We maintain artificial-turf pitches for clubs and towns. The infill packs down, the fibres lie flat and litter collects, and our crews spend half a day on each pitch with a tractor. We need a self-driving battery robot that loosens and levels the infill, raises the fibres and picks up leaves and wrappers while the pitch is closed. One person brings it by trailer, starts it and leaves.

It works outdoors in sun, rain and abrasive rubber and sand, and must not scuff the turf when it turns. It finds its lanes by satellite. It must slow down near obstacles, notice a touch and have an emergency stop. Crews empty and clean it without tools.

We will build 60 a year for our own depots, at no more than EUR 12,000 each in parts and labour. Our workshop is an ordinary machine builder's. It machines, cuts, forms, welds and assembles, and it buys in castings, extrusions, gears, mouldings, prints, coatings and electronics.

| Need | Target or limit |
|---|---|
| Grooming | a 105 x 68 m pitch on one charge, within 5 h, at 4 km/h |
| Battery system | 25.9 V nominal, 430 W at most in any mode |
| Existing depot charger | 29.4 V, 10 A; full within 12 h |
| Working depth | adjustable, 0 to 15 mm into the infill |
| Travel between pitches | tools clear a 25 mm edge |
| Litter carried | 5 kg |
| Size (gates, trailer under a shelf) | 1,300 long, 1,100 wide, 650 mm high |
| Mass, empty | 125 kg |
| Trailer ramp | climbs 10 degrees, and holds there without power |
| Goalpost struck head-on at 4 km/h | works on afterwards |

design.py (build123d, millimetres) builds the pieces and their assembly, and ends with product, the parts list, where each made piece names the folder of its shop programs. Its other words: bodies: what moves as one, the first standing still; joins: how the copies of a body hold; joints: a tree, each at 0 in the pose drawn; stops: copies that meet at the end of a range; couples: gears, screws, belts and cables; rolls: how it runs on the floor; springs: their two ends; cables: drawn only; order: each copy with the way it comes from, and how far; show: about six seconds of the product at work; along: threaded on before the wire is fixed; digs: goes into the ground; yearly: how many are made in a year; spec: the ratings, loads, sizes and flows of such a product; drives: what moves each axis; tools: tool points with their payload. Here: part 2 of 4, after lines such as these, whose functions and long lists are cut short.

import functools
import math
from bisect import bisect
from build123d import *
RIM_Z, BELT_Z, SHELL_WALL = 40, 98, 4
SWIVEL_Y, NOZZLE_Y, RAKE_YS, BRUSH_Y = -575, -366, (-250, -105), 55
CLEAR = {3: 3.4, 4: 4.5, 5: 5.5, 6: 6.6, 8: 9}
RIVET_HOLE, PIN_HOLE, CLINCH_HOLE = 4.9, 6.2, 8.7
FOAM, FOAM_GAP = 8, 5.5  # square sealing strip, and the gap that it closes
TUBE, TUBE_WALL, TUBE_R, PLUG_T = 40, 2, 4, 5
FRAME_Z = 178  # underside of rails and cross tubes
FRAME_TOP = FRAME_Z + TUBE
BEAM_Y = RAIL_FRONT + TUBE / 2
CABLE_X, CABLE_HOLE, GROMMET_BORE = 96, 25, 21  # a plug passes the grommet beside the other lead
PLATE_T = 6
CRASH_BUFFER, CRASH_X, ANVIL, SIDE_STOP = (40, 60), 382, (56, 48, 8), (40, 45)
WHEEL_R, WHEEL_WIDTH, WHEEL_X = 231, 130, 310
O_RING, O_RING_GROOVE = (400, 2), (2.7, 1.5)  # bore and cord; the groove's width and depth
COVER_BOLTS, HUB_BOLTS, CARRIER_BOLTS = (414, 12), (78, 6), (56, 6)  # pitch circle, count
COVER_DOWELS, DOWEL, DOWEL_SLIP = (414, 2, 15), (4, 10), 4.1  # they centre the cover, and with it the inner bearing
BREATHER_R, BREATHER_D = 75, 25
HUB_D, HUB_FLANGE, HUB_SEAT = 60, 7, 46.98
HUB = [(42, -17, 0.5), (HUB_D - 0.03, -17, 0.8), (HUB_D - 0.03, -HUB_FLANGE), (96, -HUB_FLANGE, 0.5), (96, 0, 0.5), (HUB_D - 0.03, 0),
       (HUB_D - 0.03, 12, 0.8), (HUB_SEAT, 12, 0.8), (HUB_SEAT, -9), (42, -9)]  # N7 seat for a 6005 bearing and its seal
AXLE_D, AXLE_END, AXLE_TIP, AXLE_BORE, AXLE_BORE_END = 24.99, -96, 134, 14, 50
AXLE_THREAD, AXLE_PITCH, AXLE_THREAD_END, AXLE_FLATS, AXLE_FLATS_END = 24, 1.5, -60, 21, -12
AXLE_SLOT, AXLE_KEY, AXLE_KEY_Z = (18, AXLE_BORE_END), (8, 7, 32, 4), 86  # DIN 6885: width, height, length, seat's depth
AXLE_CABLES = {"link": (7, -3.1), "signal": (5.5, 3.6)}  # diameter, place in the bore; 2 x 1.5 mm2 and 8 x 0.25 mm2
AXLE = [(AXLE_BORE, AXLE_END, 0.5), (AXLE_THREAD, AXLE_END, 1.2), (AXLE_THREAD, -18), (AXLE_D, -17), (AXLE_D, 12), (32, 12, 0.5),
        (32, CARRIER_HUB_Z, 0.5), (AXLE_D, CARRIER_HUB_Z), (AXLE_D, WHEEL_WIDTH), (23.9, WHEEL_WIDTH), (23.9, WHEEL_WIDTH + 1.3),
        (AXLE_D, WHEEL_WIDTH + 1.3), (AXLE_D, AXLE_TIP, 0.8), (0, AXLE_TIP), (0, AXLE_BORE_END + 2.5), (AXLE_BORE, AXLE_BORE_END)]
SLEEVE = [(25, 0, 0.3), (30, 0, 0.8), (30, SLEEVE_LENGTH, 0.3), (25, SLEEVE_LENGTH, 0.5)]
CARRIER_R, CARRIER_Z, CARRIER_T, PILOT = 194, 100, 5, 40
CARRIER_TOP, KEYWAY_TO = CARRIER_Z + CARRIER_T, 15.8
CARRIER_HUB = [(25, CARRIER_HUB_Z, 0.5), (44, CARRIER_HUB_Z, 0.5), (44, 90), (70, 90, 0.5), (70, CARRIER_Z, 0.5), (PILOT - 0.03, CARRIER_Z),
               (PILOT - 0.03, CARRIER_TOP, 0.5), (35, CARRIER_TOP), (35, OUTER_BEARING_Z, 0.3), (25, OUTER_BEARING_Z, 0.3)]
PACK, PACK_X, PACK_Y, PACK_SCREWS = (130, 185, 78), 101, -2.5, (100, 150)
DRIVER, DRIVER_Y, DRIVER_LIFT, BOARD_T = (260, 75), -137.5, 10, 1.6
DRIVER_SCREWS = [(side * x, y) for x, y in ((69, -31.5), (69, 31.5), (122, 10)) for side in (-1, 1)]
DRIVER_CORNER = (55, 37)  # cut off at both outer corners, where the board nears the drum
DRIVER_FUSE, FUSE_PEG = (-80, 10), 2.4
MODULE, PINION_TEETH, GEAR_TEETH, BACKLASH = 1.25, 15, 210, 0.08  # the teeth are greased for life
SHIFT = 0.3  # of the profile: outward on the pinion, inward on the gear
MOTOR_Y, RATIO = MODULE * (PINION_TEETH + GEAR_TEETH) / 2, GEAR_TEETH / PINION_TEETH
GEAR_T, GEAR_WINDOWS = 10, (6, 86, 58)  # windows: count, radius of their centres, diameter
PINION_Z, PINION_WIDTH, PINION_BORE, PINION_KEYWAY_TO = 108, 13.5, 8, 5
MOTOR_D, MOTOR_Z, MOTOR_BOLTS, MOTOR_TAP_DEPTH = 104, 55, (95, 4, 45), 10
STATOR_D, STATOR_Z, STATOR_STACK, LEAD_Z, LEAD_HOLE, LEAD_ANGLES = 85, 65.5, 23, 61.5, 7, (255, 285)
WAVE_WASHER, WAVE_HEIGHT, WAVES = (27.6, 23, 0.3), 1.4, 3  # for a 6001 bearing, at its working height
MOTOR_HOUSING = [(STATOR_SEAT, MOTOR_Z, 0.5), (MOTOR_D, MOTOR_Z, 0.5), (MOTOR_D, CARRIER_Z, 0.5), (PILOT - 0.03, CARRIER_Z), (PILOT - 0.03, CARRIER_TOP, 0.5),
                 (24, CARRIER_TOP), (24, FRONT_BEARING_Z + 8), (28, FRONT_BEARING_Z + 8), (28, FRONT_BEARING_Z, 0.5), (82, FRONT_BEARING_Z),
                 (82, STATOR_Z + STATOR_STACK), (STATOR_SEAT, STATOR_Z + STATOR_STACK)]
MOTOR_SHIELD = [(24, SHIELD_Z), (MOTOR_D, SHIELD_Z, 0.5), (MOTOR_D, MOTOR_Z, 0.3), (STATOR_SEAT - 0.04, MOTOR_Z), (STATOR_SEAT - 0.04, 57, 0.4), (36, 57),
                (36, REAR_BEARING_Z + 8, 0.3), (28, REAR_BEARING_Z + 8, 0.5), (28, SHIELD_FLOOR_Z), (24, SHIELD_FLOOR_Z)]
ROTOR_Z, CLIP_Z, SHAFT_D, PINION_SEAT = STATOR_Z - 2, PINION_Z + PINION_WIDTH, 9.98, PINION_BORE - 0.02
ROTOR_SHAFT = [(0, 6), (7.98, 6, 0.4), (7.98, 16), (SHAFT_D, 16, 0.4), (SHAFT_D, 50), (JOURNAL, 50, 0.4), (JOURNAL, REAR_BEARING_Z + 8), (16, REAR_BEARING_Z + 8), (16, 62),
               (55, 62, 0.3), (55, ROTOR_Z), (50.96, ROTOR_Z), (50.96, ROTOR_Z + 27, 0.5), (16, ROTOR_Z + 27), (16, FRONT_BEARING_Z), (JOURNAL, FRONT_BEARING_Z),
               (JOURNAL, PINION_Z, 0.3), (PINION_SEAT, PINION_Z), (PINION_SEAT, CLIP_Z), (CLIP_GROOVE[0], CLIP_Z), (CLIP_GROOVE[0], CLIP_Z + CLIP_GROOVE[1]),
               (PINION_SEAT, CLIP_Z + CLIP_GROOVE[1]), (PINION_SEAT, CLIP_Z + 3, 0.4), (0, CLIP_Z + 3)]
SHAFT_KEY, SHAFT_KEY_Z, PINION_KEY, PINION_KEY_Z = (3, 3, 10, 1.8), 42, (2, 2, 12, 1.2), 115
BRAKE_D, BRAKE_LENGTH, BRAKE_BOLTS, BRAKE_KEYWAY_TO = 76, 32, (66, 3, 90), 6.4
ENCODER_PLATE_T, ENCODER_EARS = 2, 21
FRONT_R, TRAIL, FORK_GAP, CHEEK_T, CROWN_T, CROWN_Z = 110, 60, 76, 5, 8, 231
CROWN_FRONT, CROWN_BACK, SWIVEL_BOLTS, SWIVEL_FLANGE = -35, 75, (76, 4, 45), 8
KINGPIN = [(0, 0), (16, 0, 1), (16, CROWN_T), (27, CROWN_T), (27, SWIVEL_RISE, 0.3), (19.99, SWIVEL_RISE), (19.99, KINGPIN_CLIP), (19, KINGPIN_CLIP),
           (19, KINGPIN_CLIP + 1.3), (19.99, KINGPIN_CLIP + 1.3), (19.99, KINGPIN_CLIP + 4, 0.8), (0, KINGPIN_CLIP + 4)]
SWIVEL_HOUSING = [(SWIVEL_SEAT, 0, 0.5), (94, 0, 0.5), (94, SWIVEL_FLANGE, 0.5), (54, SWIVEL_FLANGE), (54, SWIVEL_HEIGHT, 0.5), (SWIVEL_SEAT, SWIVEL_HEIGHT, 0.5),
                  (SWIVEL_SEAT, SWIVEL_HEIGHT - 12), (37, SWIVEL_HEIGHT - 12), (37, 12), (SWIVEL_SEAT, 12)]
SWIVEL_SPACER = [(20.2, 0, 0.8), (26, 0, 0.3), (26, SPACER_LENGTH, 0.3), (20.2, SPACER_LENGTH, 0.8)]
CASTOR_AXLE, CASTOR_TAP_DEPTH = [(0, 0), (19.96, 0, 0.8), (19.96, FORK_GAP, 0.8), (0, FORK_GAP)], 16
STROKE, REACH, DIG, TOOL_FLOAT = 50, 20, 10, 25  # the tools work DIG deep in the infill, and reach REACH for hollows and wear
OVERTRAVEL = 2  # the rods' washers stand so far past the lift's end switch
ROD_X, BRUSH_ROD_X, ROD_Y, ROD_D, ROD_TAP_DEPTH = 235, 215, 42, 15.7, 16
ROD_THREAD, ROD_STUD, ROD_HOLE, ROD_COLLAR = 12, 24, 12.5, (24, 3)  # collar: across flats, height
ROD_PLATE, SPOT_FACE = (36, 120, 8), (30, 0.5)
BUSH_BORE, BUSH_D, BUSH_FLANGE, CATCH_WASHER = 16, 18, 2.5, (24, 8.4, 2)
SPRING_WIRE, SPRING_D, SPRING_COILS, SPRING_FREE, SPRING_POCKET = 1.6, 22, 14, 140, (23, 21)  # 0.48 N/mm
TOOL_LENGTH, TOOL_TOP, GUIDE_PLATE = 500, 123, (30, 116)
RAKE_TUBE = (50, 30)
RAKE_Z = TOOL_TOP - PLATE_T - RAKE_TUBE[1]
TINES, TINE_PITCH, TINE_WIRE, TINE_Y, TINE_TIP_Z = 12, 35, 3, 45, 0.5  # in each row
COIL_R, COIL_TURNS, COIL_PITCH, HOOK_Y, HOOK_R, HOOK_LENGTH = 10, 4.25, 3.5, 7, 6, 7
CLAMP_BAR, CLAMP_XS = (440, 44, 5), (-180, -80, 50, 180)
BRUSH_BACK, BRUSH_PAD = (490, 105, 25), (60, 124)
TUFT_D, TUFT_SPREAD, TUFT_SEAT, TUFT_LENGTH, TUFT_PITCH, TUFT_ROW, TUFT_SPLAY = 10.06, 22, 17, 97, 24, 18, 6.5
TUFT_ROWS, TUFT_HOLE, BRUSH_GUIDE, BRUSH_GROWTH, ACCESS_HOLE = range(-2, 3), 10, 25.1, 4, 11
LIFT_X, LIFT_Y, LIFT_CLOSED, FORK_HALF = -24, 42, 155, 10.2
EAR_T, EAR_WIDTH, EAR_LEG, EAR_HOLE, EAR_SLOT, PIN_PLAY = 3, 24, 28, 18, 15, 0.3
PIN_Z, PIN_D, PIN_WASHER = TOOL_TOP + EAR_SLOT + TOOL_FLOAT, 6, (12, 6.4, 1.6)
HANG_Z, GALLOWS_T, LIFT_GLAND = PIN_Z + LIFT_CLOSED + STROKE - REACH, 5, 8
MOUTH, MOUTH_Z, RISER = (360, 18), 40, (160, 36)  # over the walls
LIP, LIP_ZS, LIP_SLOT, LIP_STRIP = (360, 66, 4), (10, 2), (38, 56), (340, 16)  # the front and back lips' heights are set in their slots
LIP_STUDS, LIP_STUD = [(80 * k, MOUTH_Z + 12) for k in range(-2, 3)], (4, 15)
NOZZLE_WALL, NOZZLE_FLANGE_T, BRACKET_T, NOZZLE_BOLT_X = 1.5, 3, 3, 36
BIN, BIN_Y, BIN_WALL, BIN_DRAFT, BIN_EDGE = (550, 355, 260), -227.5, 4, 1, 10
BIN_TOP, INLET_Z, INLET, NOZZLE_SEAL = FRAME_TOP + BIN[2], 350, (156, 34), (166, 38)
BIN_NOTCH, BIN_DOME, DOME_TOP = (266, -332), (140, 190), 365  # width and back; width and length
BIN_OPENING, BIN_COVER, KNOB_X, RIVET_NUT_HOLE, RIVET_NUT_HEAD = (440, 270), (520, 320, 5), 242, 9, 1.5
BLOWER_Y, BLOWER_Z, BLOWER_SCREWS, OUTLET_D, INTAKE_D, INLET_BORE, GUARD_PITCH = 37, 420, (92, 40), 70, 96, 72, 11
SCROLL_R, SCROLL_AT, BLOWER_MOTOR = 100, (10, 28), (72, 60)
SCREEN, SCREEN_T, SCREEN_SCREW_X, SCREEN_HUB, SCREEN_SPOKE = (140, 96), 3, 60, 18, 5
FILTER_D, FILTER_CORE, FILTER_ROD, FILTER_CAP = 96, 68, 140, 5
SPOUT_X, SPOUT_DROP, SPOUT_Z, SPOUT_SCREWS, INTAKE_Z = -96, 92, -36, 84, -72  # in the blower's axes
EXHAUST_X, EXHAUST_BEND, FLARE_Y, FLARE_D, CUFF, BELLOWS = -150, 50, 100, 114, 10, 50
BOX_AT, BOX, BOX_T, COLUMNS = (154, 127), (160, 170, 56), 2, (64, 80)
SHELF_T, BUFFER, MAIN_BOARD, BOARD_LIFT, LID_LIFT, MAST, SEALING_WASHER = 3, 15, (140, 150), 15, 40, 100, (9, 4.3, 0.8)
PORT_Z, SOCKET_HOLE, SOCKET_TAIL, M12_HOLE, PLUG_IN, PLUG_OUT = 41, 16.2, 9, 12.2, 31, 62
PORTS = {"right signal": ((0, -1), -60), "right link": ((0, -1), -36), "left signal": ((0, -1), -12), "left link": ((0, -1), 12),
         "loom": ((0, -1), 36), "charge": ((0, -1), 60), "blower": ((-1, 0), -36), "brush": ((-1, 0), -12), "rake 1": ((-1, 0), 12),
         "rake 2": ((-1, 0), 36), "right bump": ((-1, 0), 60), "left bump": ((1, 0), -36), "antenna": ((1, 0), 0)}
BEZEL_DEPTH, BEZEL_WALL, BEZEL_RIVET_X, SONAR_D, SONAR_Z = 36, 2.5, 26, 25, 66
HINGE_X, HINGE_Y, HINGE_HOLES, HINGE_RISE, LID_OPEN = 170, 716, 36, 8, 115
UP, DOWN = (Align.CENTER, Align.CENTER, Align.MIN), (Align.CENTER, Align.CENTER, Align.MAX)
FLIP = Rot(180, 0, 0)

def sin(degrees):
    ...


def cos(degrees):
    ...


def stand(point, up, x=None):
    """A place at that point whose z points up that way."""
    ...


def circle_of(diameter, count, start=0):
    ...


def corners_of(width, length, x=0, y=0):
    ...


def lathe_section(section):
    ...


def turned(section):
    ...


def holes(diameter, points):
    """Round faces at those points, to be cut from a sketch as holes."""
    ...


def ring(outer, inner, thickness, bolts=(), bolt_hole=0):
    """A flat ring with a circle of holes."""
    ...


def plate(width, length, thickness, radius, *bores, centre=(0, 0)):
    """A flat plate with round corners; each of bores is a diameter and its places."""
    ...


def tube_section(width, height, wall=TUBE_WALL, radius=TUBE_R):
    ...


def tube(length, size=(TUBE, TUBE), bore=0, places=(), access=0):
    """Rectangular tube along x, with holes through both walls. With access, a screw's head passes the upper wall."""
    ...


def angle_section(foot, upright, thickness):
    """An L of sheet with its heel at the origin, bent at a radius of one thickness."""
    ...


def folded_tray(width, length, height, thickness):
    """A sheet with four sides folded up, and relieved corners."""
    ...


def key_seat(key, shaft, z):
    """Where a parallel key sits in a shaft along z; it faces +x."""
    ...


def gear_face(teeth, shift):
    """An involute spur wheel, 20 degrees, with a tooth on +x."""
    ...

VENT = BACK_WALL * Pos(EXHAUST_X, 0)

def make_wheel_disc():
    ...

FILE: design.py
def make_wheel_cover():
    with BuildPart() as cover:
        add(make_wheel_disc())
        with Locations(*circle_of(*COVER_BOLTS)):
            Hole(CLEAR[5] / 2)
        with Locations(*circle_of(*COVER_DOWELS)):
            Hole(DOWEL_SLIP / 2)
        with Locations((0, BREATHER_R)):
            Hole(BREATHER_D / 2 + 0.15)
    return cover.part


def make_wheel_hub():
    with BuildPart() as hub:
        revolve(lathe_section(HUB), Axis.Z)
        with Locations(*circle_of(*HUB_BOLTS)):
            Hole(CLEAR[6] / 2)
    return hub.part


def make_wheel_gear():
    count, radius, window = GEAR_WINDOWS
    with BuildPart() as gear:
        extrude(gear_face(GEAR_TEETH, -SHIFT), GEAR_T, dir=(0, 0, 1))
        with BuildSketch():
            Circle(HUB_D / 2)
            add(holes(6, circle_of(*HUB_BOLTS)) + holes(window, circle_of(2 * radius, count, 30)))  # tapped M6; windows
        extrude(amount=GEAR_T, mode=Mode.SUBTRACT)
        chamfer(gear.edges().filter_by(GeomType.CIRCLE).filter_by(lambda edge: abs(edge.radius - HUB_D / 2) < 0.01).sort_by(Axis.Z)[-1], 0.5)
    return gear.part


def make_axle():
    with BuildPart() as axle:
        revolve(lathe_section(AXLE), Axis.Z)
        with BuildSketch(Plane.YZ):
            with Locations(*[(side * (AXLE_FLATS / 2 + 10), AXLE_END) for side in (-1, 1)]):
                RectangleRounded(20, 2 * (AXLE_FLATS_END - AXLE_END), AXLE_BORE / 2)
        extrude(amount=15, both=True, mode=Mode.SUBTRACT)
        with BuildSketch(stand((0, 0, sum(AXLE_SLOT) / 2), (1, 0, 0), (0, 0, 1))):
            SlotOverall(AXLE_SLOT[1] - AXLE_SLOT[0], AXLE_BORE)  # the cables leave the bore here
        with BuildSketch(key_seat(AXLE_KEY, AXLE_D, AXLE_KEY_Z)):
            SlotOverall(AXLE_KEY[2], AXLE_KEY[0])
        extrude(amount=20, mode=Mode.SUBTRACT)
    return axle.part


def make_axle_sleeve():
    return turned(SLEEVE)


def make_carrier_hub():
    with BuildPart() as hub:
        revolve(lathe_section(CARRIER_HUB), Axis.Z)
        Box(KEYWAY_TO, AXLE_KEY[0], WHEEL_WIDTH, align=(Align.MIN, Align.CENTER, Align.MIN), mode=Mode.SUBTRACT)
        with Locations(*circle_of(*CARRIER_BOLTS, 30)):
            Cylinder(3, WHEEL_WIDTH, align=UP, mode=Mode.SUBTRACT)  # tapped M6
    return hub.part


PACK_HOLES = [point for side in (-1, 1) for point in corners_of(*PACK_SCREWS, side * PACK_X, PACK_Y)]
MOTOR_HOLES = [(x, MOTOR_Y + y) for x, y in circle_of(*MOTOR_BOLTS)]
DRIVER_HOLES = [(x, DRIVER_Y + y) for x, y in DRIVER_SCREWS]


def make_carrier():
    with BuildPart() as carrier:
        with BuildSketch():
            Circle(CARRIER_R)
            with Locations((-PACK_X - 5, PACK_Y), (PACK_X + 5, PACK_Y)):
                RectangleRounded(100, 120, 20, mode=Mode.SUBTRACT)
            add(holes(PILOT, [(0, 0), (0, MOTOR_Y)]) + holes(CLEAR[6], circle_of(*CARRIER_BOLTS)) + holes(CLEAR[5], PACK_HOLES)
                + holes(CLEAR[4], MOTOR_HOLES + DRIVER_HOLES), mode=Mode.SUBTRACT)
        extrude(amount=CARRIER_T)
    return carrier.part


LEAD_PLACES = [Rot(0, 0, angle) * stand((MOTOR_D / 2, 0, LEAD_Z), (1, 0, 0)) for angle in LEAD_ANGLES]


def make_motor_housing():
    with BuildPart() as housing:
        revolve(lathe_section(MOTOR_HOUSING), Axis.Z)
        with Locations((0, 0, MOTOR_Z), (0, 0, CARRIER_Z - MOTOR_TAP_DEPTH)):
            with Locations(*circle_of(*MOTOR_BOLTS)):
                Cylinder(2, MOTOR_TAP_DEPTH, align=UP, mode=Mode.SUBTRACT)  # tapped M4
        with Locations(*LEAD_PLACES):
            Cylinder(LEAD_HOLE / 2, 30, mode=Mode.SUBTRACT)
    return housing.part


def make_motor_shield():
    with BuildPart() as shield:
        revolve(lathe_section(MOTOR_SHIELD), Axis.Z)
        with BuildSketch():
            add(holes(CLEAR[4], circle_of(*MOTOR_BOLTS)) + holes(4, circle_of(*BRAKE_BOLTS)))  # the brake's holes are tapped M4
        extrude(amount=CARRIER_Z, mode=Mode.SUBTRACT)
    return shield.part


SHAFT_KEY_SEAT, PINION_KEY_SEAT = key_seat(SHAFT_KEY, SHAFT_D, SHAFT_KEY_Z), key_seat(PINION_KEY, PINION_SEAT, PINION_KEY_Z)


def make_rotor_shaft():
    with BuildPart() as shaft:
        revolve(lathe_section(ROTOR_SHAFT), Axis.Z)
        for key, seat in ((SHAFT_KEY, SHAFT_KEY_SEAT), (PINION_KEY, PINION_KEY_SEAT)):
            with BuildSketch(seat):
                SlotOverall(key[2], key[0])
        extrude(amount=5, mode=Mode.SUBTRACT)
    return shaft.part


def make_pinion():
    with BuildPart() as pinion:
        extrude(gear_face(PINION_TEETH, SHIFT), PINION_WIDTH, dir=(0, 0, 1))
        Cylinder(PINION_BORE / 2, PINION_WIDTH, align=UP, mode=Mode.SUBTRACT)
        chamfer(pinion.edges().filter_by(GeomType.CIRCLE).sort_by(SortBy.LENGTH)[-2:], 0.3)
        Box(PINION_KEYWAY_TO, PINION_KEY[0], PINION_WIDTH, align=(Align.MIN, Align.CENTER, Align.MIN), mode=Mode.SUBTRACT)
    return pinion.part


def make_encoder_plate():
    with BuildPart() as piece:
        add(ring(BRAKE_D + 2, 14, ENCODER_PLATE_T, circle_of(*BRAKE_BOLTS), CLEAR[4]))
        with Locations(*circle_of(2 * ENCODER_EARS, 2)):
            Hole(1.5)  # tapped M3
    return piece.part


def make_driver_board():
    x, y = DRIVER[0] / 2, DRIVER[1] / 2
    half = [(x - DRIVER_CORNER[0], -y), (x, DRIVER_CORNER[1] - y), (x, y)]
    with BuildPart() as board:
        with BuildSketch() as outline:
            Polygon(*half, *[(-x, y) for x, y in half[::-1]], align=None)
            fillet(outline.vertices(), 3)
            add(holes(4.3, DRIVER_SCREWS) + holes(FUSE_PEG, [DRIVER_FUSE]), mode=Mode.SUBTRACT)
        extrude(amount=BOARD_T)
    return board.part


# ---- Castor

def make_fork_crown():
    return plate(FORK_GAP + 2 * CHEEK_T + 12, CROWN_BACK - CROWN_FRONT, CROWN_T, 8, (16.2, [(0, 0)]), centre=(0, (CROWN_FRONT + CROWN_BACK) / 2))


def make_fork_cheek():
    top = CROWN_Z - FRONT_R
    with BuildPart() as cheek:
        with BuildSketch() as outline:
            Polygon((-14, -20), (22, -20), (CROWN_BACK - TRAIL - 6, top), (CROWN_FRONT - TRAIL + 6, top), align=None)
            fillet(outline.vertices().group_by(Axis.Y)[0], 16)
            Circle(CLEAR[8] / 2, mode=Mode.SUBTRACT)
        extrude(amount=CHEEK_T)
    return cheek.part


def make_kingpin():
    return turned(KINGPIN)


def make_swivel_housing():
    with BuildPart() as housing:
        revolve(lathe_section(SWIVEL_HOUSING), Axis.Z)
        with Locations(*circle_of(*SWIVEL_BOLTS)):
            Hole(CLEAR[8] / 2)
    return housing.part


def make_swivel_spacer():
    return turned(SWIVEL_SPACER)


def make_castor_axle():
    with BuildPart() as axle:
        revolve(lathe_section(CASTOR_AXLE), Axis.Z)
        with Locations((0, 0, 0), (0, 0, FORK_GAP - CASTOR_TAP_DEPTH)):
            Cylinder(4, CASTOR_TAP_DEPTH, align=UP, mode=Mode.SUBTRACT)  # tapped M8
    return axle.part


# ---- Rakes and brush, about the middle of their cross tube

EAR_BOLTS = [(LIFT_X + side * (FORK_HALF + EAR_HOLE), LIFT_Y) for side in (-1, 1)]
# Of a tool's four rods, two diagonal ones guide it, so that it cannot bind; the other two carry its springs and pass it freely.
GUIDES, BRUSH_GUIDES = [[(-x, ROD_Y), (x, -ROD_Y)] for x in (ROD_X, BRUSH_ROD_X)]
SPRINGS, BRUSH_SPRINGS = [[(-x, -ROD_Y), (x, ROD_Y)] for x in (ROD_X, BRUSH_ROD_X)]
BRUSH_Z, BUSH_Z, ROD_Z = TOOL_TOP - BRUSH_BACK[2], RAKE_Z - PLATE_T, FRAME_Z - ROD_PLATE[2] + SPOT_FACE[1]
SPRING_TOP, BRUSH_SPRING_Z, ROD_END = ROD_Z - ROD_COLLAR[1], TOOL_TOP - SPRING_POCKET[1], BUSH_Z - BUSH_FLANGE - REACH - OVERTRAVEL
ROD = [(8, ROD_END - ROD_Z), (ROD_D, ROD_END - ROD_Z, 1), (ROD_D, -ROD_COLLAR[1]), (28, -ROD_COLLAR[1]), (28, 0), (ROD_THREAD, 0), (ROD_THREAD, ROD_STUD, 1.2),
       (0, ROD_STUD), (0, ROD_END - ROD_Z + ROD_TAP_DEPTH), (8, ROD_END - ROD_Z + ROD_TAP_DEPTH)]  # tapped M8
SLEEVE_CLIP, SLEEVE_TOP = TOOL_TOP + 0.2, TOOL_TOP + 3.5
GUIDE_SLEEVE = [(BUSH_D, BUSH_Z, 0.3), (25, BUSH_Z, 0.5), (25, BRUSH_Z - 3), (34, BRUSH_Z - 3, 0.3), (34, BRUSH_Z, 0.3), (24.95, BRUSH_Z), (24.95, SLEEVE_CLIP),
                (23.9, SLEEVE_CLIP), (23.9, SLEEVE_CLIP + 1.3), (24.95, SLEEVE_CLIP + 1.3), (24.95, SLEEVE_TOP, 0.5), (BUSH_D, SLEEVE_TOP, 0.3)]


def make_rake_tube():
    return tube(TOOL_LENGTH, RAKE_TUBE, CLEAR[6], [Pos(x, 0) for x in CLAMP_XS], ACCESS_HOLE)


def make_guide_plate():
    return plate(*GUIDE_PLATE, PLATE_T, 6, (BUSH_D, [(0, -ROD_Y), (0, ROD_Y)]))


def make_top_guide_plate():
    length = (GUIDE_PLATE[1] + RAKE_TUBE[0]) / 2 - TUBE_R
    return plate(GUIDE_PLATE[0], length, PLATE_T, 6, (BUSH_D, [(0, ROD_Y)]), centre=(0, (GUIDE_PLATE[1] - length) / 2))


def make_lift_plate():
    return plate(2 * (FORK_HALF + EAR_LEG) + 2, LIFT_Y + 32, PLATE_T, 6, (6, EAR_BOLTS), centre=(LIFT_X, LIFT_Y / 2 - 2))  # tapped M6


def make_clamp_bar():
    return plate(*CLAMP_BAR, 4, (CLEAR[6], [(x, 0) for x in CLAMP_XS]))


def make_ear():
    with BuildPart() as ear:
        extrude(Plane.XZ * angle_section(EAR_LEG, EAR_SLOT + TOOL_FLOAT + 10, EAR_T), EAR_WIDTH / 2, both=True)
        fillet(ear.edges().filter_by(Axis.X).group_by(Axis.Z)[-1] + ear.edges().filter_by(Axis.Z).group_by(Axis.X)[-1], 4)
        with Locations((EAR_HOLE, 0)):
            Cylinder(CLEAR[6] / 2, 3 * EAR_T, mode=Mode.SUBTRACT)
        with BuildSketch(stand((0, 0, EAR_SLOT + TOOL_FLOAT / 2), (1, 0, 0), (0, 0, 1))):
            SlotOverall(TOOL_FLOAT + PIN_D, PIN_HOLE)
        extrude(amount=EAR_T, mode=Mode.SUBTRACT)
    return ear.part


TINE_Z = RAKE_Z - TINE_WIRE / 2
# The prongs of the two rows, and of the second rake, each run in a track of their own.
TINE_PLACES = [Pos((k - (TINES - 1) / 2 + track) * TINE_PITCH, 0) * Rot(0, 0, turn) * Pos(-COIL_TURNS * COIL_PITCH, 0)
               for k in range(TINES) for turn, track in ((0, 3 / 8), (180, -1 / 8))]


def make_tine_comb():
    """Its slots take the tines' hooks, which tube and clamp bar shut in."""
    half = TINE_WIRE / 2 + 0.15
    with BuildSketch() as slot:
        with BuildLine():
            FilletPolyline((-HOOK_R - HOOK_LENGTH + 1, -HOOK_Y), (0, -HOOK_Y), (0, -TINE_Y), radius=HOOK_R)
            offset(amount=half)
        make_face()
    with BuildPart() as comb:
        add(plate(*CLAMP_BAR[:2], TINE_WIRE, 4, (CLEAR[6], [(x, 0) for x in CLAMP_XS])))
        with BuildSketch(*TINE_PLACES):
            add(slot.sketch)
        extrude(amount=TINE_WIRE, mode=Mode.SUBTRACT)
    return comb.part


def make_tine():
    """A hook and a leg above the clamp bar, four coils and a quarter, and the prong; stress-relieved at 400 C after coiling."""
    centre, shift = Vector(0, COIL_R - TINE_Y, TINE_Z - COIL_R), COIL_TURNS * COIL_PITCH
    wire = lambda point, way: Face(Wire.make_circle(TINE_WIRE / 2, Plane(point, z_dir=way)))
    with BuildPart() as tine:
        with BuildLine() as leg:
            FilletPolyline((-HOOK_R - HOOK_LENGTH, -HOOK_Y, TINE_Z), (0, -HOOK_Y, TINE_Z), (0, centre.Y, TINE_Z), radius=HOOK_R)
        sweep(wire((-HOOK_R - HOOK_LENGTH, -HOOK_Y, TINE_Z), (1, 0, 0)), leg.wire())
        coil = Plane(centre, x_dir=(0, 0, 1), z_dir=(1, 0, 0)) * Edge.make_helix(COIL_PITCH, shift, COIL_R)
        sweep(wire((0, centre.Y, TINE_Z), (0, -1, 0)), coil, is_frenet=True)
        extrude(wire((shift, -TINE_Y, centre.Z), (0, 0, -1)), centre.Z - TINE_TIP_Z)
    return tine.part


def make_rod():
    """Its hexagon collar seats on the rod plate. A washer on its lower end catches the tool when the lift's pin is drawn."""
    with BuildPart() as rod:
        revolve(lathe_section(ROD), Axis.Z)
        extrude(hexagon(ROD_COLLAR[0]), FRAME_Z, dir=(0, 0, 1), both=True, mode=Mode.INTERSECT)
    return rod.part


def make_spring(seat):
    return ring(SPRING_D, SPRING_D - 2 * SPRING_WIRE, SPRING_TOP - seat)


def make_guide_sleeve():
    return turned(GUIDE_SLEEVE)


def tuft_places(rows=TUFT_ROWS):
    """Five staggered rows that splay outward; z points along the bristles."""
    places = []
    for row in rows:
        count = 20 if row % 2 else 19
        for x in [(k - (count - 1) / 2) * TUFT_PITCH for k in range(count)]:
            if all(math.dist((x, row * TUFT_ROW), point) > room for points, room in ((EAR_BOLTS, 15), (BRUSH_SPRINGS, 20), (BRUSH_GUIDES, 30)) for point in points):
                places.append(Pos(x, row * TUFT_ROW, BRUSH_Z) * Rot(180 + row * TUFT_SPLAY, 0, 0))
    return places


def brush_guides():
    """Seats of the two sleeves, one a slot as polyethylene grows in the sun, and the ways of the springs' rods."""
    with BuildSketch() as guides:
        with Locations(BRUSH_GUIDES[0]):
            Circle(BRUSH_GUIDE / 2)
        with Locations(BRUSH_GUIDES[1]):
            SlotCenterToCenter(BRUSH_GROWTH, BRUSH_GUIDE)
        with Locations(*BRUSH_SPRINGS):
            Circle(BUSH_D / 2 + 0.5)
    return guides.sketch


def brush_outline():
    with BuildSketch() as outline:
        Rectangle(*BRUSH_BACK[:2])
        with Locations((-BRUSH_ROD_X, 0), (BRUSH_ROD_X, 0)):
            Rectangle(*BRUSH_PAD)
        for at_pad, radius in ((0, 6), (-1, 3)):
            fillet(outline.vertices().group_by(lambda corner: round(abs(corner.Y), 1))[at_pad], radius)
    return outline.sketch


def make_brush_back():
    with BuildPart() as back:
        extrude(Pos(0, 0, BRUSH_Z) * brush_outline(), BRUSH_BACK[2], dir=(0, 0, 1))
        extrude(brush_guides(), TOOL_TOP, dir=(0, 0, 1), mode=Mode.SUBTRACT)
        with Locations(*[(x, y, TOOL_TOP) for x, y in BRUSH_SPRINGS]):
            Cylinder(SPRING_POCKET[0] / 2, SPRING_POCKET[1], align=DOWN, mode=Mode.SUBTRACT)
        with Locations(*[(x, y, TOOL_TOP) for x, y in EAR_BOLTS]):
            Hole(CLEAR[6] / 2)
        with Locations(*tuft_places()):
            Cylinder(TUFT_HOLE / 2, 2 * TUFT_SEAT, mode=Mode.SUBTRACT)
    return back.part


# ---- Vacuum

NOZZLE_TOP = INLET_Z - FOAM_GAP
RISER_TOP, BRACKET_REACH = NOZZLE_TOP - NOZZLE_FLANGE_T, NOZZLE_Y - RISER[1] / 2 - BEAM_Y
NOZZLE_RISE = RISER_TOP - MOUTH_Z
NOZZLE_FLARE = math.degrees(math.atan2((MOUTH[0] - RISER[0]) / 2, NOZZLE_RISE))  # of the sides
NOZZLE_LEAN = math.degrees(math.atan2(RISER[1] - MOUTH[1], NOZZLE_RISE))  # of the back; the front is upright


def make_nozzle_wall():
    """Front or back; its y is the height above the ground. It stands proud of the sides, for the welds."""
    with BuildPart() as wall:
        with BuildSketch():
            half = [(MOUTH[0] / 2 + NOZZLE_WALL, MOUTH_Z), (RISER[0] / 2 + NOZZLE_WALL, RISER_TOP)]
            outline = Polygon(*half, *[(-x, z) for x, z in half[::-1]], align=None)
            fillet(outline.vertices().group_by(Axis.Y)[0], 1)
            add(holes(LIP_STUD[0], LIP_STUDS), mode=Mode.SUBTRACT)  # for flush clinch studs
        extrude(amount=NOZZLE_WALL)
    return wall.part


def make_nozzle_lip():
    """Rubber, so that it folds back over litter and gives way to whatever passes under the shell's rim."""
    low, high = LIP_SLOT
    with BuildPart() as lip:
        with BuildSketch():
            RectangleRounded(*LIP[:2], 5, align=(Align.CENTER, Align.MIN))
            with Locations(*[(x, (low + high) / 2) for x, z in LIP_STUDS]):
                SlotCenterToCenter(high - low, CLEAR[4], rotation=90, mode=Mode.SUBTRACT)
        extrude(amount=LIP[2])
    return lip.part


def make_lip_strip():
    return plate(*LIP_STRIP, NOZZLE_WALL, 4, (CLEAR[4], LIP_STUDS), centre=(0, LIP_STUDS[0][1]))


def make_nozzle_side():
    """Its top front corner is at the origin, and its y runs down the slant."""
    slant, walls = NOZZLE_RISE / cos(NOZZLE_FLARE), 2 * NOZZLE_WALL + 0.04
    with BuildPart() as side:
        with BuildSketch():
            Polygon((0, 0), (RISER[1] - walls, 0), (MOUTH[1] - walls, slant), (0, slant), align=None)
        extrude(amount=NOZZLE_WALL)
    return side.part


def make_nozzle_flange():
    with BuildPart() as flange:
        with BuildSketch():
            RectangleRounded(NOZZLE_SEAL[0] + 2 * FOAM + 4, NOZZLE_SEAL[1] + 2 * FOAM + 4, 12)
            RectangleRounded(RISER[0] - 2 * NOZZLE_WALL, RISER[1] - 2 * NOZZLE_WALL, 2, mode=Mode.SUBTRACT)
        extrude(amount=NOZZLE_FLANGE_T)
    return flange.part


def make_nozzle_bracket():
    with BuildPart() as bracket:
        extrude(Plane.XZ * angle_section(BRACKET_REACH + 14, 40, BRACKET_T), NOZZLE_BOLT_X + 14, both=True)
        with Locations((BRACKET_REACH, -NOZZLE_BOLT_X), (BRACKET_REACH, NOZZLE_BOLT_X)):
            Cylinder(CLEAR[6] / 2, 3 * BRACKET_T, mode=Mode.SUBTRACT)
    return bracket.part


@functools.cache
def bin_body(inset):
    """The bin's outside, or with inset its room. It clears the nozzle's riser and the two rake lifts."""
    with BuildPart() as body:
        with BuildSketch(Plane.XY.offset(BIN_TOP - inset)):
            with Locations((0, BIN_Y)):
                RectangleRounded(BIN[0] - 2 * inset, BIN[1] - 2 * inset, 34 - inset)
        extrude(amount=2 * inset - BIN[2], taper=BIN_DRAFT)
        for (width, length), y, top in (((BIN_NOTCH[0], 200), BIN_NOTCH[1] - 100, INLET_Z), (BIN_DOME, sum(RAKE_YS) / 2, DOME_TOP)):
            with BuildPart(mode=Mode.SUBTRACT) as recess:
                with BuildSketch(Plane.XY.offset(top + inset)):
                    with Locations((0, y)):
                        RectangleRounded(width + 2 * inset, length + 2 * inset, 14 + inset)
                extrude(amount=FRAME_Z - top, taper=-BIN_DRAFT)
                fillet(recess.edges().group_by(Axis.Z)[-1], 6 + inset)
        level = lambda z: body.edges().filter_by_position(Axis.Z, z - 0.01, z + 0.01)
        fillet(level(BIN_TOP - inset), BIN_EDGE - inset)
        sharp = [edge for edge in body.edges().filter_by(GeomType.LINE) if abs(abs(edge.center().X) - BIN_NOTCH[0] / 2 - inset) < 3
                 and edge.center().Y < BIN_Y - BIN[1] / 2 + 10 and edge.length > 100]
        fillet(sharp, BIN_EDGE - inset)
        fillet(level(FRAME_TOP + inset), BIN_EDGE - 1 - inset)
    return body.part


BIN_BACK = Pos(0, BIN_Y + BIN[1] / 2, BIN_TOP) * Rot(-BIN_DRAFT, 0, 0) * stand((0, 0, BLOWER_Z - BIN_TOP), (0, 1, 0), (1, 0, 0))
SCREEN_PLACE, SCREEN_SCREWS = BIN_BACK * Pos(0, 0, -BIN_WALL) * FLIP, [(-SCREEN_SCREW_X, 0), (SCREEN_SCREW_X, 0)]
BIN_HOLES = [(BIN_BACK, OUTLET_D), *[(BIN_BACK * Pos(*point), CLEAR[4]) for point in SCREEN_SCREWS],
             *[(Pos(side * KNOB_X, BIN_Y, BIN_TOP), RIVET_NUT_HOLE) for side in (-1, 1)]]


def make_bin():
    with BuildPart() as piece:
        add(bin_body(0))
        add(bin_body(BIN_WALL), mode=Mode.SUBTRACT)
        for size, y, z, radius in ((BIN_OPENING, BIN_Y, BIN_TOP, 20), (INLET, NOZZLE_Y, INLET_Z, 8)):
            with BuildSketch(Plane.XY.offset(z)):
                with Locations((0, y)):
                    RectangleRounded(*size, radius)
            extrude(amount=2 * BIN_WALL, both=True, mode=Mode.SUBTRACT)
        for place, diameter in BIN_HOLES:
            with Locations(place):
                Cylinder(diameter / 2, 3 * BIN_WALL, mode=Mode.SUBTRACT)
    return piece.part


def make_bin_cover():
    return plate(*BIN_COVER, 24, (CLEAR[6], [(-KNOB_X, 0), (KNOB_X, 0)]))


def make_cover_spacer():
    """It seats on the rivet nut, and so sets the squeeze of the cover's seal."""
    return ring(16, CLEAR[6], FOAM_GAP - RIVET_NUT_HEAD)


def make_screen():
    """A spider over the bin's outlet: the filter's gasket seats on its rim, and its hub carries the filter's rod."""
    with BuildSketch() as windows:
        Circle(FILTER_CORE / 2)
        Circle(SCREEN_HUB / 2, mode=Mode.SUBTRACT)
        with PolarLocations(FILTER_CORE / 4, 3, 90):
            Rectangle(FILTER_CORE / 2 + 2, SCREEN_SPOKE, mode=Mode.SUBTRACT)
        fillet(windows.vertices(), 2)
    with BuildPart() as screen:
        add(plate(*SCREEN, SCREEN_T, 20, (CLEAR[4], SCREEN_SCREWS), (CLEAR[6], [(0, 0)])))
        extrude(windows.sketch, SCREEN_T, dir=(0, 0, 1), mode=Mode.SUBTRACT)
    return screen.part


def make_intake_seal():
    return ring(INTAKE_D, INLET_BORE, 25)  # squeezed to 16


SPOUT = Pos(SPOUT_X, BLOWER_Y + SPOUT_Z, BLOWER_Z - SPOUT_DROP)
FLARE_END = VENT * Pos(0, 0, -SHELL_WALL - BELLOWS)


def spout_flange(thickness, bore, screw_hole):
    return plate(OUTLET_D + 6, SPOUT_SCREWS + 14, thickness, 10, (bore, [(0, 0)]), (screw_hole, circle_of(SPOUT_SCREWS, 2, 90)))


def guard_bars(bore, width, depth):
    """A finger guard across a round opening, under z = 0."""
    count = int(bore / GUARD_PITCH)
    with BuildPart() as bars:
        with GridLocations(GUARD_PITCH, 0, count, 1):
            Box(width, bore + 2, depth, align=DOWN)
        Cylinder(bore / 2 + 1, depth, align=DOWN, mode=Mode.INTERSECT)
    return bars.part


def make_exhaust():
    """From the blower's spout at the origin, toward -x and then rearward, where it flares to the vent in the shell's tail."""
    out, back, end = EXHAUST_X - SPOUT_X, FLARE_Y - SPOUT.position.Y, SPOUT.inverse() * FLARE_END
    flare = [(stand((out, back, 0), (0, 1, 0), (1, 0, 0)), OUTLET_D), (end * Pos(0, 0, -CUFF - 2), FLARE_D)]
    with BuildPart() as exhaust:
        with BuildLine() as path:
            FilletPolyline((0, 0), (out, 0), (out, back), radius=EXHAUST_BEND)
        with BuildSketch(Plane.YZ):
            Circle(OUTLET_D / 2)
            Circle(OUTLET_D / 2 - 2, mode=Mode.SUBTRACT)
        sweep(path=path.wire())
        for wall, mode in ((0, Mode.ADD), (2, Mode.SUBTRACT)):
            loft([place * Face(Wire.make_circle(d / 2 - wall)) for place, d in flare], mode=mode)
        add(flare[1][0] * ring(FLARE_D, FLARE_D - 4, CUFF + 2))
        add(end * guard_bars(FLARE_D - 4, 2, 8))
        add(Plane.YZ.offset(-4) * spout_flange(4, OUTLET_D - 4, CLEAR[4]))
    return exhaust.part


# ---- Controller

def port_place(name):
    (x, y), along = PORTS[name]
    return stand((x * BOX[0] / 2 + abs(y) * along, y * BOX[1] / 2 + abs(x) * along, PORT_Z), (x, y, 0), (0, 0, 1))


def make_controller_box():  # sealant fills its corner seams and beds the studs in its floor
    with BuildPart() as box:
        add(folded_tray(*BOX, BOX_T))
        with Locations(*corners_of(*COLUMNS)):
            Cylinder(CLEAR[4] / 2, 3 * BOX_T, mode=Mode.SUBTRACT)
        for name in PORTS:
            with Locations(port_place(name)):
                Cylinder((M12_HOLE if name == "antenna" else SOCKET_HOLE) / 2, 3 * BOX_T, mode=Mode.SUBTRACT)
    return box.part


def make_controller_lid():
    return plate(BOX[0] + 4, BOX[1] + 4, BOX_T, 4, (CLEAR[4], corners_of(*COLUMNS)), (CLEAR[6], [(0, 0)]))


def make_main_board():
    return plate(*MAIN_BOARD, BOARD_T, 3, (4.3, corners_of(*COLUMNS)))


def make_ground_plate():
    return ring(100, CLEAR[6], BOX_T)


# ---- Standard parts, simply modelled. A screw's head bears on z = 0; nuts, washers and bearings stand on it.

def hexagon(across_flats):
    return Face(Wire.make_polygon(circle_of(across_flats / cos(30), 6)))


def shank(d, length):
    return [(d, 0), (d, -length, 0.1 * d), (0, -length)]

def socket_screw(section, key):
    top = max(row[1] for row in section)
    with BuildPart() as screw:
        revolve(lathe_section(section), Axis.Z)
        extrude(Pos(0, 0, top) * hexagon(key), 0.55 * key, dir=(0, 0, -1), mode=Mode.SUBTRACT)
    return screw.part


def make_cap_screw(d, length):
    head, key = {4: (7, 3), 6: (10, 5), 8: (13, 6)}[d]
    return socket_screw([(0, d), (head, d, 0.1 * d), (head, 0), *shank(d, length)], key)


def make_button_screw(d, length):
    head, key = {3: (5.7, 2), 4: (7.6, 2.5), 5: (9.5, 3), 6: (10.5, 4)}[d]
    dome = [(0, 0.55 * d), (1.25 * key, 0.55 * d), (0.75 * head, 0.38 * d), (head, 0.08 * d), (head, 0)]
    return socket_screw([*dome, *shank(d, length)], key)


def make_sunk_screw(length):
    return socket_screw([(0, 0), (13.4, 0), (6, -3.7), *shank(6, length)[1:]], 4)


FLANGED = {6: (14.2, 10, 6.6, 6), 8: (18, 13, 8.1, 8)}  # flange, across flats, head's height, nut's height


def make_flange_bolt(d, length):
    flange, flats, height, _ = FLANGED[d]
    with BuildPart() as bolt:
        revolve(lathe_section([(0, 0.35 * d), (flats, 0.35 * d), (flange, 0.17 * d), (flange, 0), *shank(d, length)]), Axis.Z)
        extrude(hexagon(flats), height, dir=(0, 0, 1))
    return bolt.part


def make_flange_nut(d):
    flange, flats, _, height = FLANGED[d]
    with BuildPart() as nut:
        revolve(lathe_section([(0, 0.35 * d), (flats, 0.35 * d), (flange, 0.17 * d), (flange, 0), (0, 0)]), Axis.Z)
        extrude(hexagon(flats), height, dir=(0, 0, 1))
        Hole(d / 2)
    return nut.part


def make_nut(d, flats, height, collar=0):
    with BuildPart() as nut:
        extrude(hexagon(flats), height - collar, dir=(0, 0, 1))
        Cylinder(flats / 2 - 0.2, height, align=UP)
        Hole(d / 2)
    return nut.part


def make_standoff(d, flats, height, stud=0):
    with BuildPart() as standoff:
        extrude(hexagon(flats), height, dir=(0, 0, 1))
        with Locations((0, 0, height)):
            Cylinder(d / 2, 2.5 * d if stud else height, align=DOWN, mode=Mode.SUBTRACT)
        if stud:
            Cylinder(d / 2, stud, align=DOWN)
    return standoff.part


def make_washer(outer, inner, thickness):
    return ring(outer, inner, thickness)


def make_wave_washer():
    outer, inner, thickness = WAVE_WASHER
    wave = (WAVE_HEIGHT - thickness) / 2
    rim = lambda d: Edge.make_spline([(d / 2 * cos(a), d / 2 * sin(a), wave + wave * cos(WAVES * a)) for a in range(0, 360, 10)], periodic=True)
    with BuildPart() as washer:
        extrude(Face.make_surface_from_curves(rim(inner), rim(outer)), amount=thickness, dir=(0, 0, 1))
    return washer.part


def make_disc(diameter, thickness):
    return turned([(0, 0), (diameter, 0), (diameter, thickness), (0, thickness)])


def make_rivet(grip, head=9.5):
    """A 4.8 blind rivet as set."""
    return turned([(2.7, 1.8), (head - 3, 1.4), (head, 0.3), (head, 0), (4.8, 0), (4.8, -grip), (7, -grip - 0.5), (7, -grip - 2), (4.8, -grip - 4), (2.7, -grip - 4)])


def make_pin(d, length):
    """A dowel or a flush clinch stud."""
    return turned([(0, 0), (d, 0, 0.3), (d, length, 0.4), (0, length)])


PIN_GRIP = 2 * (FORK_HALF + EAR_T + PIN_PLAY)


def make_clevis_pin():
    groove = -PIN_GRIP - PIN_WASHER[2]
    return turned([(0, 2), (10, 2, 0.5), (10, 0), (PIN_D, 0), (PIN_D, groove), (4, groove), (4, groove - 0.75), (PIN_D, groove - 0.75), (PIN_D, -32, 0.6), (0, -32)])


def make_e_clip():
    with BuildPart() as clip:
        add(ring(9, 4, 0.7))
        Box(3.34, 5, 2, align=(Align.CENTER, Align.MAX, Align.CENTER), mode=Mode.SUBTRACT)
    return clip.part


def make_rivet_nut():
    return turned([(7, RIVET_NUT_HEAD), (13, RIVET_NUT_HEAD), (13, 0), (8.9, 0), (8.9, -16.5), (6, -16.5), (6, -10), (7, -10)])


def make_clinch_nut():
    return turned([(6, 4), (11, 4), (11, 0), (CLINCH_HOLE, 0), (CLINCH_HOLE, -0.9), (6, -0.9)])


def make_o_ring():
    with BuildPart() as cord:
        Torus(sum(O_RING) / 2, O_RING[1] / 2)
    return cord.part


def make_insert():
    return turned([(5, 0), (6, 0), (6, -8), (5, -8)])


def make_circlip(groove, width, thickness):
    with BuildPart() as clip:
        with BuildSketch():
            with Locations((0, 0.2 * width)):
                Circle(groove / 2 + 0.8 * width)
            with Locations((0, -groove / 2 - 0.5 * width)):
                RectangleRounded(3.6 * width, 1.8 * width, 0.3 * width)
            Circle(groove / 2, mode=Mode.SUBTRACT)
            Rectangle(1.2 * width, groove + 2 * width, align=(Align.CENTER, Align.MAX), mode=Mode.SUBTRACT)
        extrude(amount=thickness)
    return clip.part


def make_key(width, height, length, seat):
    with BuildPart() as key:
        with BuildSketch():
            SlotOverall(length, width)
        extrude(amount=height)
    return key.part


BEARINGS = {6001: (12, 17.1, 28, 8), 6004: (20, 27, 42, 12), 6005: (25, 32, 47, 12)}  # bore, inner ring, outside, width


def make_inner_ring(number):
    bore, land, _, width = BEARINGS[number]
    return turned([(bore, 0, 0.3), (land, 0), (land, width), (bore, width, 0.3)])


def make_outer_ring(number):
    """With its balls and seals, which stand back from the faces."""
    bore, land, outside, width = BEARINGS[number]
    inside = outside - land + bore
    return turned([(land + 0.1, 0.3), (inside, 0.3), (inside, 0), (outside, 0, 0.3), (outside, width, 0.3), (inside, width), (inside, width - 0.3), (land + 0.1, width - 0.3)])


def make_shaft_seal():
    return turned([(47, 0, 0.5), (47, 7), (30, 7), (30, 6.2), (31.5, 5), (30, 2), (31, 0.6), (34.5, 0.6), (34.5, 5), (43, 5), (43, 0)])


def make_hub_cap():
    return turned([(47, 0, 0.5), (47, 7), (0, 7), (0, 5.5), (43, 5.5), (43, 0)])


def make_potting():
    with BuildPart() as seal:
        Cylinder(AXLE_BORE / 2, 12, align=UP)
        for diameter, x in AXLE_CABLES.values():
            with Locations((x, 0)):
                Hole(diameter / 2)
    return seal.part


def make_bush():
    return turned([(BUSH_BORE, BUSH_FLANGE), (24, BUSH_FLANGE), (24, 0), (BUSH_D, 0), (BUSH_D, -8, 0.3), (BUSH_BORE, -8)])


def make_tube_plug(width, height):
    with BuildPart() as plug:
        add(plate(width, height, PLUG_T, TUBE_R))
        extrude(tube_section(width - 2 * TUBE_WALL, height - 2 * TUBE_WALL, 1.6, TUBE_R - TUBE_WALL), -13)
    return plug.part


def make_grommet():
    rim = CABLE_HOLE + 5
    return turned([(GROMMET_BORE, 2, 0.5), (rim, 2, 0.5), (rim, 0), (CABLE_HOLE, 0), (CABLE_HOLE, -TUBE_WALL), (rim, -TUBE_WALL), (rim, -4, 0.5), (GROMMET_BORE, -4, 0.5)])


def make_gland():
    with BuildPart() as gland:
        revolve(lathe_section([(0, -8), (12, -8), (12, 5.5), (16.8, 5.5), (16.8, 17), (12, 22), (0, 22)]), Axis.Z)
        extrude(hexagon(15), 3.5, dir=(0, 0, 1))
        Hole(3.5)
    return gland.part


def make_socket():
    return turned([(12, 4), (20, 4, 0.4), (20, 0), (16, 0), (16, -SOCKET_TAIL), (7.2, -SOCKET_TAIL), (7.2, -5), (12, -5)])


def make_plug():
    """Moulded onto its cable. The link's plug goes last through the axle's nut: 20.5 beside the signal cable, in a bore of 22.4."""
    return turned([(7.2, -4.5), (12, -4.5, 0.4), (12, 4), (15, 4, 0.5), (15, 30), (10, 40), (7.2, 40)])


def make_buffer_plate(diameter, d, stud):
    """One end of a rubber buffer: the plate on z = 0, its stud below."""
    return turned([(0, 1.5), (diameter, 1.5), (diameter, 0), *shank(d, stud)])


def make_buffer_rubber(diameter, height, plates=2):
    top = height - 1.5 * (plates - 1)
    return turned([(0, 1.5), (diameter, 1.5), (diameter, top, 3) if plates == 1 else (diameter, top), (0, top)])


def make_crash_buffer():
    diameter, height = CRASH_BUFFER
    return turned([(0, 14), (14, 14), (14, 2), (diameter, 2), (diameter, height, 2), (0, height)])


def make_crash_buffer_plate():
    return turned([(8, 0), (CRASH_BUFFER[0], 0), (CRASH_BUFFER[0], 2), (14, 2), (14, 14), (0, 14), (0, 12), (8, 12)])


def make_bellows():
    """58 long when free; its end presses on the shell's tail and follows its float."""
    folds = [(FLARE_D + 0.1, -CUFF), *[(FLARE_D + 0.1 + 10 * (k % 2), (BELLOWS + 0.3) * k / 6) for k in range(7)]]
    return turned([*folds, *[(d + 4, z) for d, z in folds[::-1]]])


def make_filter():
    with BuildPart() as cartridge:
        add(ring(FILTER_D, FILTER_CORE, FILTER_CAP))
        add(Pos(0, 0, FILTER_ROD) * ring(FILTER_D, CLEAR[6], FILTER_CAP))
        with BuildSketch(Plane.XY.offset(FILTER_CAP)):
            with PolarLocations((FILTER_D + FILTER_CORE) / 4, 30):
                Rectangle((FILTER_D - FILTER_CORE) / 2 - 2, 2)
        extrude(amount=FILTER_ROD - FILTER_CAP)
    return cartridge.part


def make_star_knob():
    with BuildPart() as knob:
        with BuildSketch(Plane.XY.offset(10)):
            Circle(16)
            add(holes(11, circle_of(37, 7)), mode=Mode.SUBTRACT)
        extrude(amount=11)
        Cylinder(6, 10, align=UP)
        Cylinder(3, 30, align=DOWN)
    return knob.part


def make_seal(outline, inset, width, thickness):
    """Foam strip laid round an outline."""
    with BuildPart() as seal:
        with BuildSketch():
            add(outline(inset))
            add(outline(inset + width), mode=Mode.SUBTRACT)
        extrude(amount=thickness, dir=(0, 0, 1))
    return seal.part


def rounded(size, radius):
    def outline(inset):
        with BuildSketch() as sketch:
            RectangleRounded(size[0] - 2 * inset, size[1] - 2 * inset, radius - inset)
        return sketch.sketch
    return outline


def make_tuft():
    return turned([(0, -TUFT_SEAT), (TUFT_D, -TUFT_SEAT), (TUFT_D, 3), (TUFT_SPREAD, TUFT_LENGTH), (0, TUFT_LENGTH)])


# ---- Bought units

def make_stator():
    with BuildPart() as stack:
        add(ring(STATOR_D, 63, STATOR_STACK))
        with PolarLocations(31.5, 18):
            Box(2.4, 1.2, STATOR_STACK, align=UP, mode=Mode.SUBTRACT)
    return stack.part


def make_windings():
    with BuildPart() as windings:
        for z in (-5.5, STATOR_STACK):
            revolve(lathe_section([(65.6, z, 1.5), (80.6, z, 1.5), (80.6, z + 5.5, 1.5), (65.6, z + 5.5, 1.5)]), Axis.Z)
    return windings.part


def make_hall_board():
    with BuildPart() as board:
        add(ring(77, 64, 1.2))
        split(bisect_by=Plane.XZ)
    return board.part


def make_rotor():
    with BuildPart() as rotor:
        add(ring(61.8, 51, STATOR_STACK + 4))
        with PolarLocations(30.9, 20):
            Box(6, 0.5, STATOR_STACK + 4, align=UP, mode=Mode.SUBTRACT)  # between the magnets
    return rotor.part


def make_brake_body():
    bolts = circle_of(*BRAKE_BOLTS)
    with BuildPart() as body:
        revolve(lathe_section([(19, 9.65), (BRAKE_D, 9.65), (BRAKE_D, BRAKE_LENGTH, 0.8), (47.5, BRAKE_LENGTH), (47.5, BRAKE_LENGTH - 0.8), (19, BRAKE_LENGTH - 0.8)]), Axis.Z)
        with Locations(*bolts):
            Cylinder(3.5, 10, align=UP)
            Hole(2.15)
    return body.part


def make_brake_armature():
    return ring(BRAKE_D - 1, 19, 4, circle_of(*BRAKE_BOLTS), 7.4)


def make_brake_disc():
    with BuildPart() as disc:
        revolve(lathe_section([(10, 0), (57, 0), (57, 5.5), (18, 5.5), (18, 14), (10, 14)]), Axis.Z)
        Box(BRAKE_KEYWAY_TO, SHAFT_KEY[0], 14, align=(Align.MIN, Align.CENTER, Align.MIN), mode=Mode.SUBTRACT)
    return disc.part


def make_encoder_body():
    with BuildPart() as body:
        add(plate(2 * ENCODER_EARS + 8, 10, 3, 4, (3.2, circle_of(2 * ENCODER_EARS, 2))))
        Cylinder(16, 10.5, align=UP)
        Cylinder(13, 9.5, align=UP, mode=Mode.SUBTRACT)
    return body.part


def make_encoder_disc():
    return turned([(8, 1), (13, 1), (13, 4), (24, 4), (24, 5), (13, 5), (13, 8), (8, 8)])


def make_battery_pack():
    """It hangs under z = 0."""
    with BuildPart() as pack:
        Box(*PACK, align=DOWN)
        fillet(pack.edges().filter_by(Axis.Z), 6)
        with Locations((0, -PACK[1] / 2, -55)):
            Box(28, 12, 12)  # keyed sockets
        with Locations(*corners_of(*PACK_SCREWS)):
            Cylinder(2.5, 10, align=DOWN, mode=Mode.SUBTRACT)
    return pack.part


def make_front_rim():
    return turned([(43, -22.5), (47, -22.5), (47, -36.5), (52, -36.5), (52, -2), (95, -2), (95, -26.5), (122, -26.5), (122, -24), (100, -24),
                   (100, 24), (122, 24), (122, 26.5), (95, 26.5), (95, 2), (52, 2), (52, 36.5), (47, 36.5), (47, 22.5), (43, 22.5)])


def make_front_bearings():
    return turned([(20, -37.5), (25, -37.5), (25, -36.5), (47, -36.5), (47, -22.5), (25, -22.5), (25, 22.5), (47, 22.5), (47, 36.5), (25, 36.5), (25, 37.5), (20, 37.5)])


def make_front_tyre():
    with BuildPart() as tyre:
        with BuildSketch(Plane.XZ):
            with Locations((FRONT_R - 30, 0)):
                RectangleRounded(60, 65, 28)
            with Locations((58, 0)):
                Rectangle(16, 48)
            with Locations((FRONT_R - 30, 0)):
                RectangleRounded(48, 56, 22, mode=Mode.SUBTRACT)
            with Locations((54, -48), (54, 48)):
                Rectangle(16, 48, mode=Mode.SUBTRACT)
            with Locations(*[(FRONT_R - 0.4 * k * k, 4.5 * k) for k in (-3, -1, 1, 3)]):
                Rectangle(6, 2.5, mode=Mode.SUBTRACT)  # tread grooves
        revolve(axis=Axis.Z)
    return tyre.part


def make_lift_housing():
    """The actuator's rear eye is at the origin, its pin along y, its motor toward -x."""
    with BuildPart() as housing:
        with BuildSketch(Plane.XY.offset(14)):
            with Locations((-19, 0)):
                SlotCenterToCenter(38, 44)
        extrude(amount=30)
        fillet(housing.edges().filter_by(Plane.XY), 2.5)
        revolve(lathe_section([(20.3, 42), (33, 42), (33, 124), (36, 124), (36, 138), (20.3, 138)]), Axis.Z)
        Box(20, 20, 15, align=UP)
        Cylinder(10, 20, rotation=(90, 0, 0))
        Cylinder(3.2, 20, rotation=(90, 0, 0), mode=Mode.SUBTRACT)
        with Locations((-34, 0, LIFT_GLAND)):
            Cylinder(5, 12, align=UP)  # cable gland
    return housing.part


def make_lift_motor():
    return turned([(0, 0), (34, 0), (34, 58, 2), (0, 58)])


def make_lift_rod():
    """Its eye is at the origin."""
    with BuildPart() as rod:
        revolve(lathe_section([(0, 44 - LIFT_CLOSED + 0.5), (20, 44 - LIFT_CLOSED + 0.5), (20, 10, 2), (0, 10)]), Axis.Z)
        Cylinder(3.2, 20, rotation=(90, 0, 0), mode=Mode.SUBTRACT)
    return rod.part


def make_blower_housing():
    """Its mounting face is z = 0, with the motor above and the scroll below."""
    spout, reach = stand((SPOUT_X, SPOUT_DROP, SPOUT_Z), (1, 0, 0), (0, 0, 1)), SCROLL_AT[0] - SPOUT_X
    with BuildPart() as housing:
        revolve(lathe_section([(0, BLOWER_MOTOR[1]), (*BLOWER_MOTOR, 3), (BLOWER_MOTOR[0], 0), (0, 0)]), Axis.Z)
        with Locations(SCROLL_AT):
            Cylinder(SCROLL_R, -INTAKE_Z, align=DOWN)
        with Locations(spout):
            Cylinder(OUTLET_D / 2, reach, align=UP)
        add(spout * spout_flange(8, OUTLET_D - 4, 4))
        with Locations((*SCROLL_AT, -10)):
            Cylinder(SCROLL_R - 2, -INTAKE_Z - 12, align=DOWN, mode=Mode.SUBTRACT)
        revolve(lathe_section([(8.1, -20), (INLET_BORE, -20), (INLET_BORE, INTAKE_Z), (0, INTAKE_Z), (0, 40), (8.1, 40)]), Axis.Z, mode=Mode.SUBTRACT)
        with Locations(spout):
            Cylinder(OUTLET_D / 2 - 2, reach, align=UP, mode=Mode.SUBTRACT)
        add(Pos(0, 0, INTAKE_Z + 2) * guard_bars(INLET_BORE, 1.5, 2))  # for when the bin is out
        with Locations(*corners_of(*BLOWER_SCREWS)):
            Cylinder(2.5, 8.5, align=DOWN, mode=Mode.SUBTRACT)
    return housing.part


def make_impeller():
    with BuildPart() as impeller:
        revolve(lathe_section([(0, 39.9), (8, 39.9), (8, -11), (116, -11), (116, -13), (20, -13), (12, -26), (0, -26)]), Axis.Z)
        with BuildSketch(Plane.XY.offset(-13)):
            with PolarLocations(46, 9):
                Rectangle(26, 1.5, rotation=35)
        extrude(amount=INTAKE_Z + 17)
    return impeller.part


def make_hinge_leaf(side, low, high):
    """A leaf of the torque hinge, whose barrel reaches from low to high along the pin."""
    with BuildPart() as leaf:
        add(plate(21.7, 60, 7, 3, centre=(side * 19.15, 0)))
        with Locations((side * 6, (low + high) / 2)):
            Box(12, high - low, 7, align=UP)
        with Locations(stand((0, (low + high) / 2, HINGE_RISE), (0, 1, 0))):
            Cylinder(HINGE_RISE, high - low)
            Cylinder(4.02, high - low, mode=Mode.SUBTRACT)
        with Locations(*[(side * HINGE_HOLES / 2, y * HINGE_HOLES / 2, 7) for y in (-1, 1)]):
            CounterSinkHole(3.2, 6.7, counter_sink_angle=90)
    return leaf.part


def make_panel_body(collar, height, d, deep=16):
    """A panel part: its collar on z = 0, its threaded barrel below."""
    return turned([(0, height), (collar, height, 1.2), (collar, 0), (d, 0), (d, -deep), (0, -deep)])


def make_stop_head():
    with BuildPart() as head:
        revolve(lathe_section([(0, 11), (18, 11), (18, 20), (40, 20, 1.5), (40, 39), (0, 39)]), Axis.Z)
        fillet(head.edges().group_by(Axis.Z)[-1], 9.5)
    return head.part


def make_key_switch():
    """With its key in the lock."""
    with BuildPart() as key:
        add(make_panel_body(30, 9, 22))
        Cylinder(9.5, 10.5, align=UP)
        Box(2, 8, 24, align=UP)
        with BuildSketch(Plane.YZ):
            with Locations((0, 32)):
                RectangleRounded(24, 20, 7)
        extrude(amount=1, both=True)
    return key.part


def make_contact_block():
    with BuildPart() as block:
        Box(30, 34, 31, align=DOWN)
        fillet(block.edges().filter_by(Axis.Z), 2)
    return block.part


def make_barrel(d, length):
    """A threaded sensor with its face on z = 0."""
    return turned([(0, 0), (d, 0, 0.5), (d, -length), (0, -length)])


def make_sonar():
    return turned([(0, 2), (SONAR_D + 5, 2, 1), (SONAR_D + 5, 0), (SONAR_D, 0), (SONAR_D, -18), (0, -18)])


def make_antenna():
    return turned([(0, 20), (62, 20, 8), (62, 0), *shank(6, 12)])


def make_distributor():
    with BuildPart() as box:
        Box(90, 32, 18, align=UP)
        fillet(box.edges().filter_by(Axis.Z), 4)
    return box.part


# ---- Where each copy stands, and the order of assembly

PLACES, BODIES, JOINS, TOOL_SPRINGS = {}, {"frame": []}, [], []
ABOVE, BELOW, AHEAD, BEHIND, LEFT, RIGHT = (0, 0, 1), (0, 0, -1), (0, -1, 0), (0, 1, 0), (1, 0, 0), (-1, 0, 0)


def way_of(place, way):
    return [round(c, 6) for c in (place * Pos(*way)).position - place.position]


def point_of(place, *point):
    return [round(c, 3) for c in (place * Pos(*point)).position]


def join(kind, these, those):
    """Joins the copies of the longer list, in their order, to those of the shorter one."""
    many = max(len(these), len(those))
    JOINS.extend([these[k * len(these) // many], those[k * len(those) // many], kind] for k in range(many))
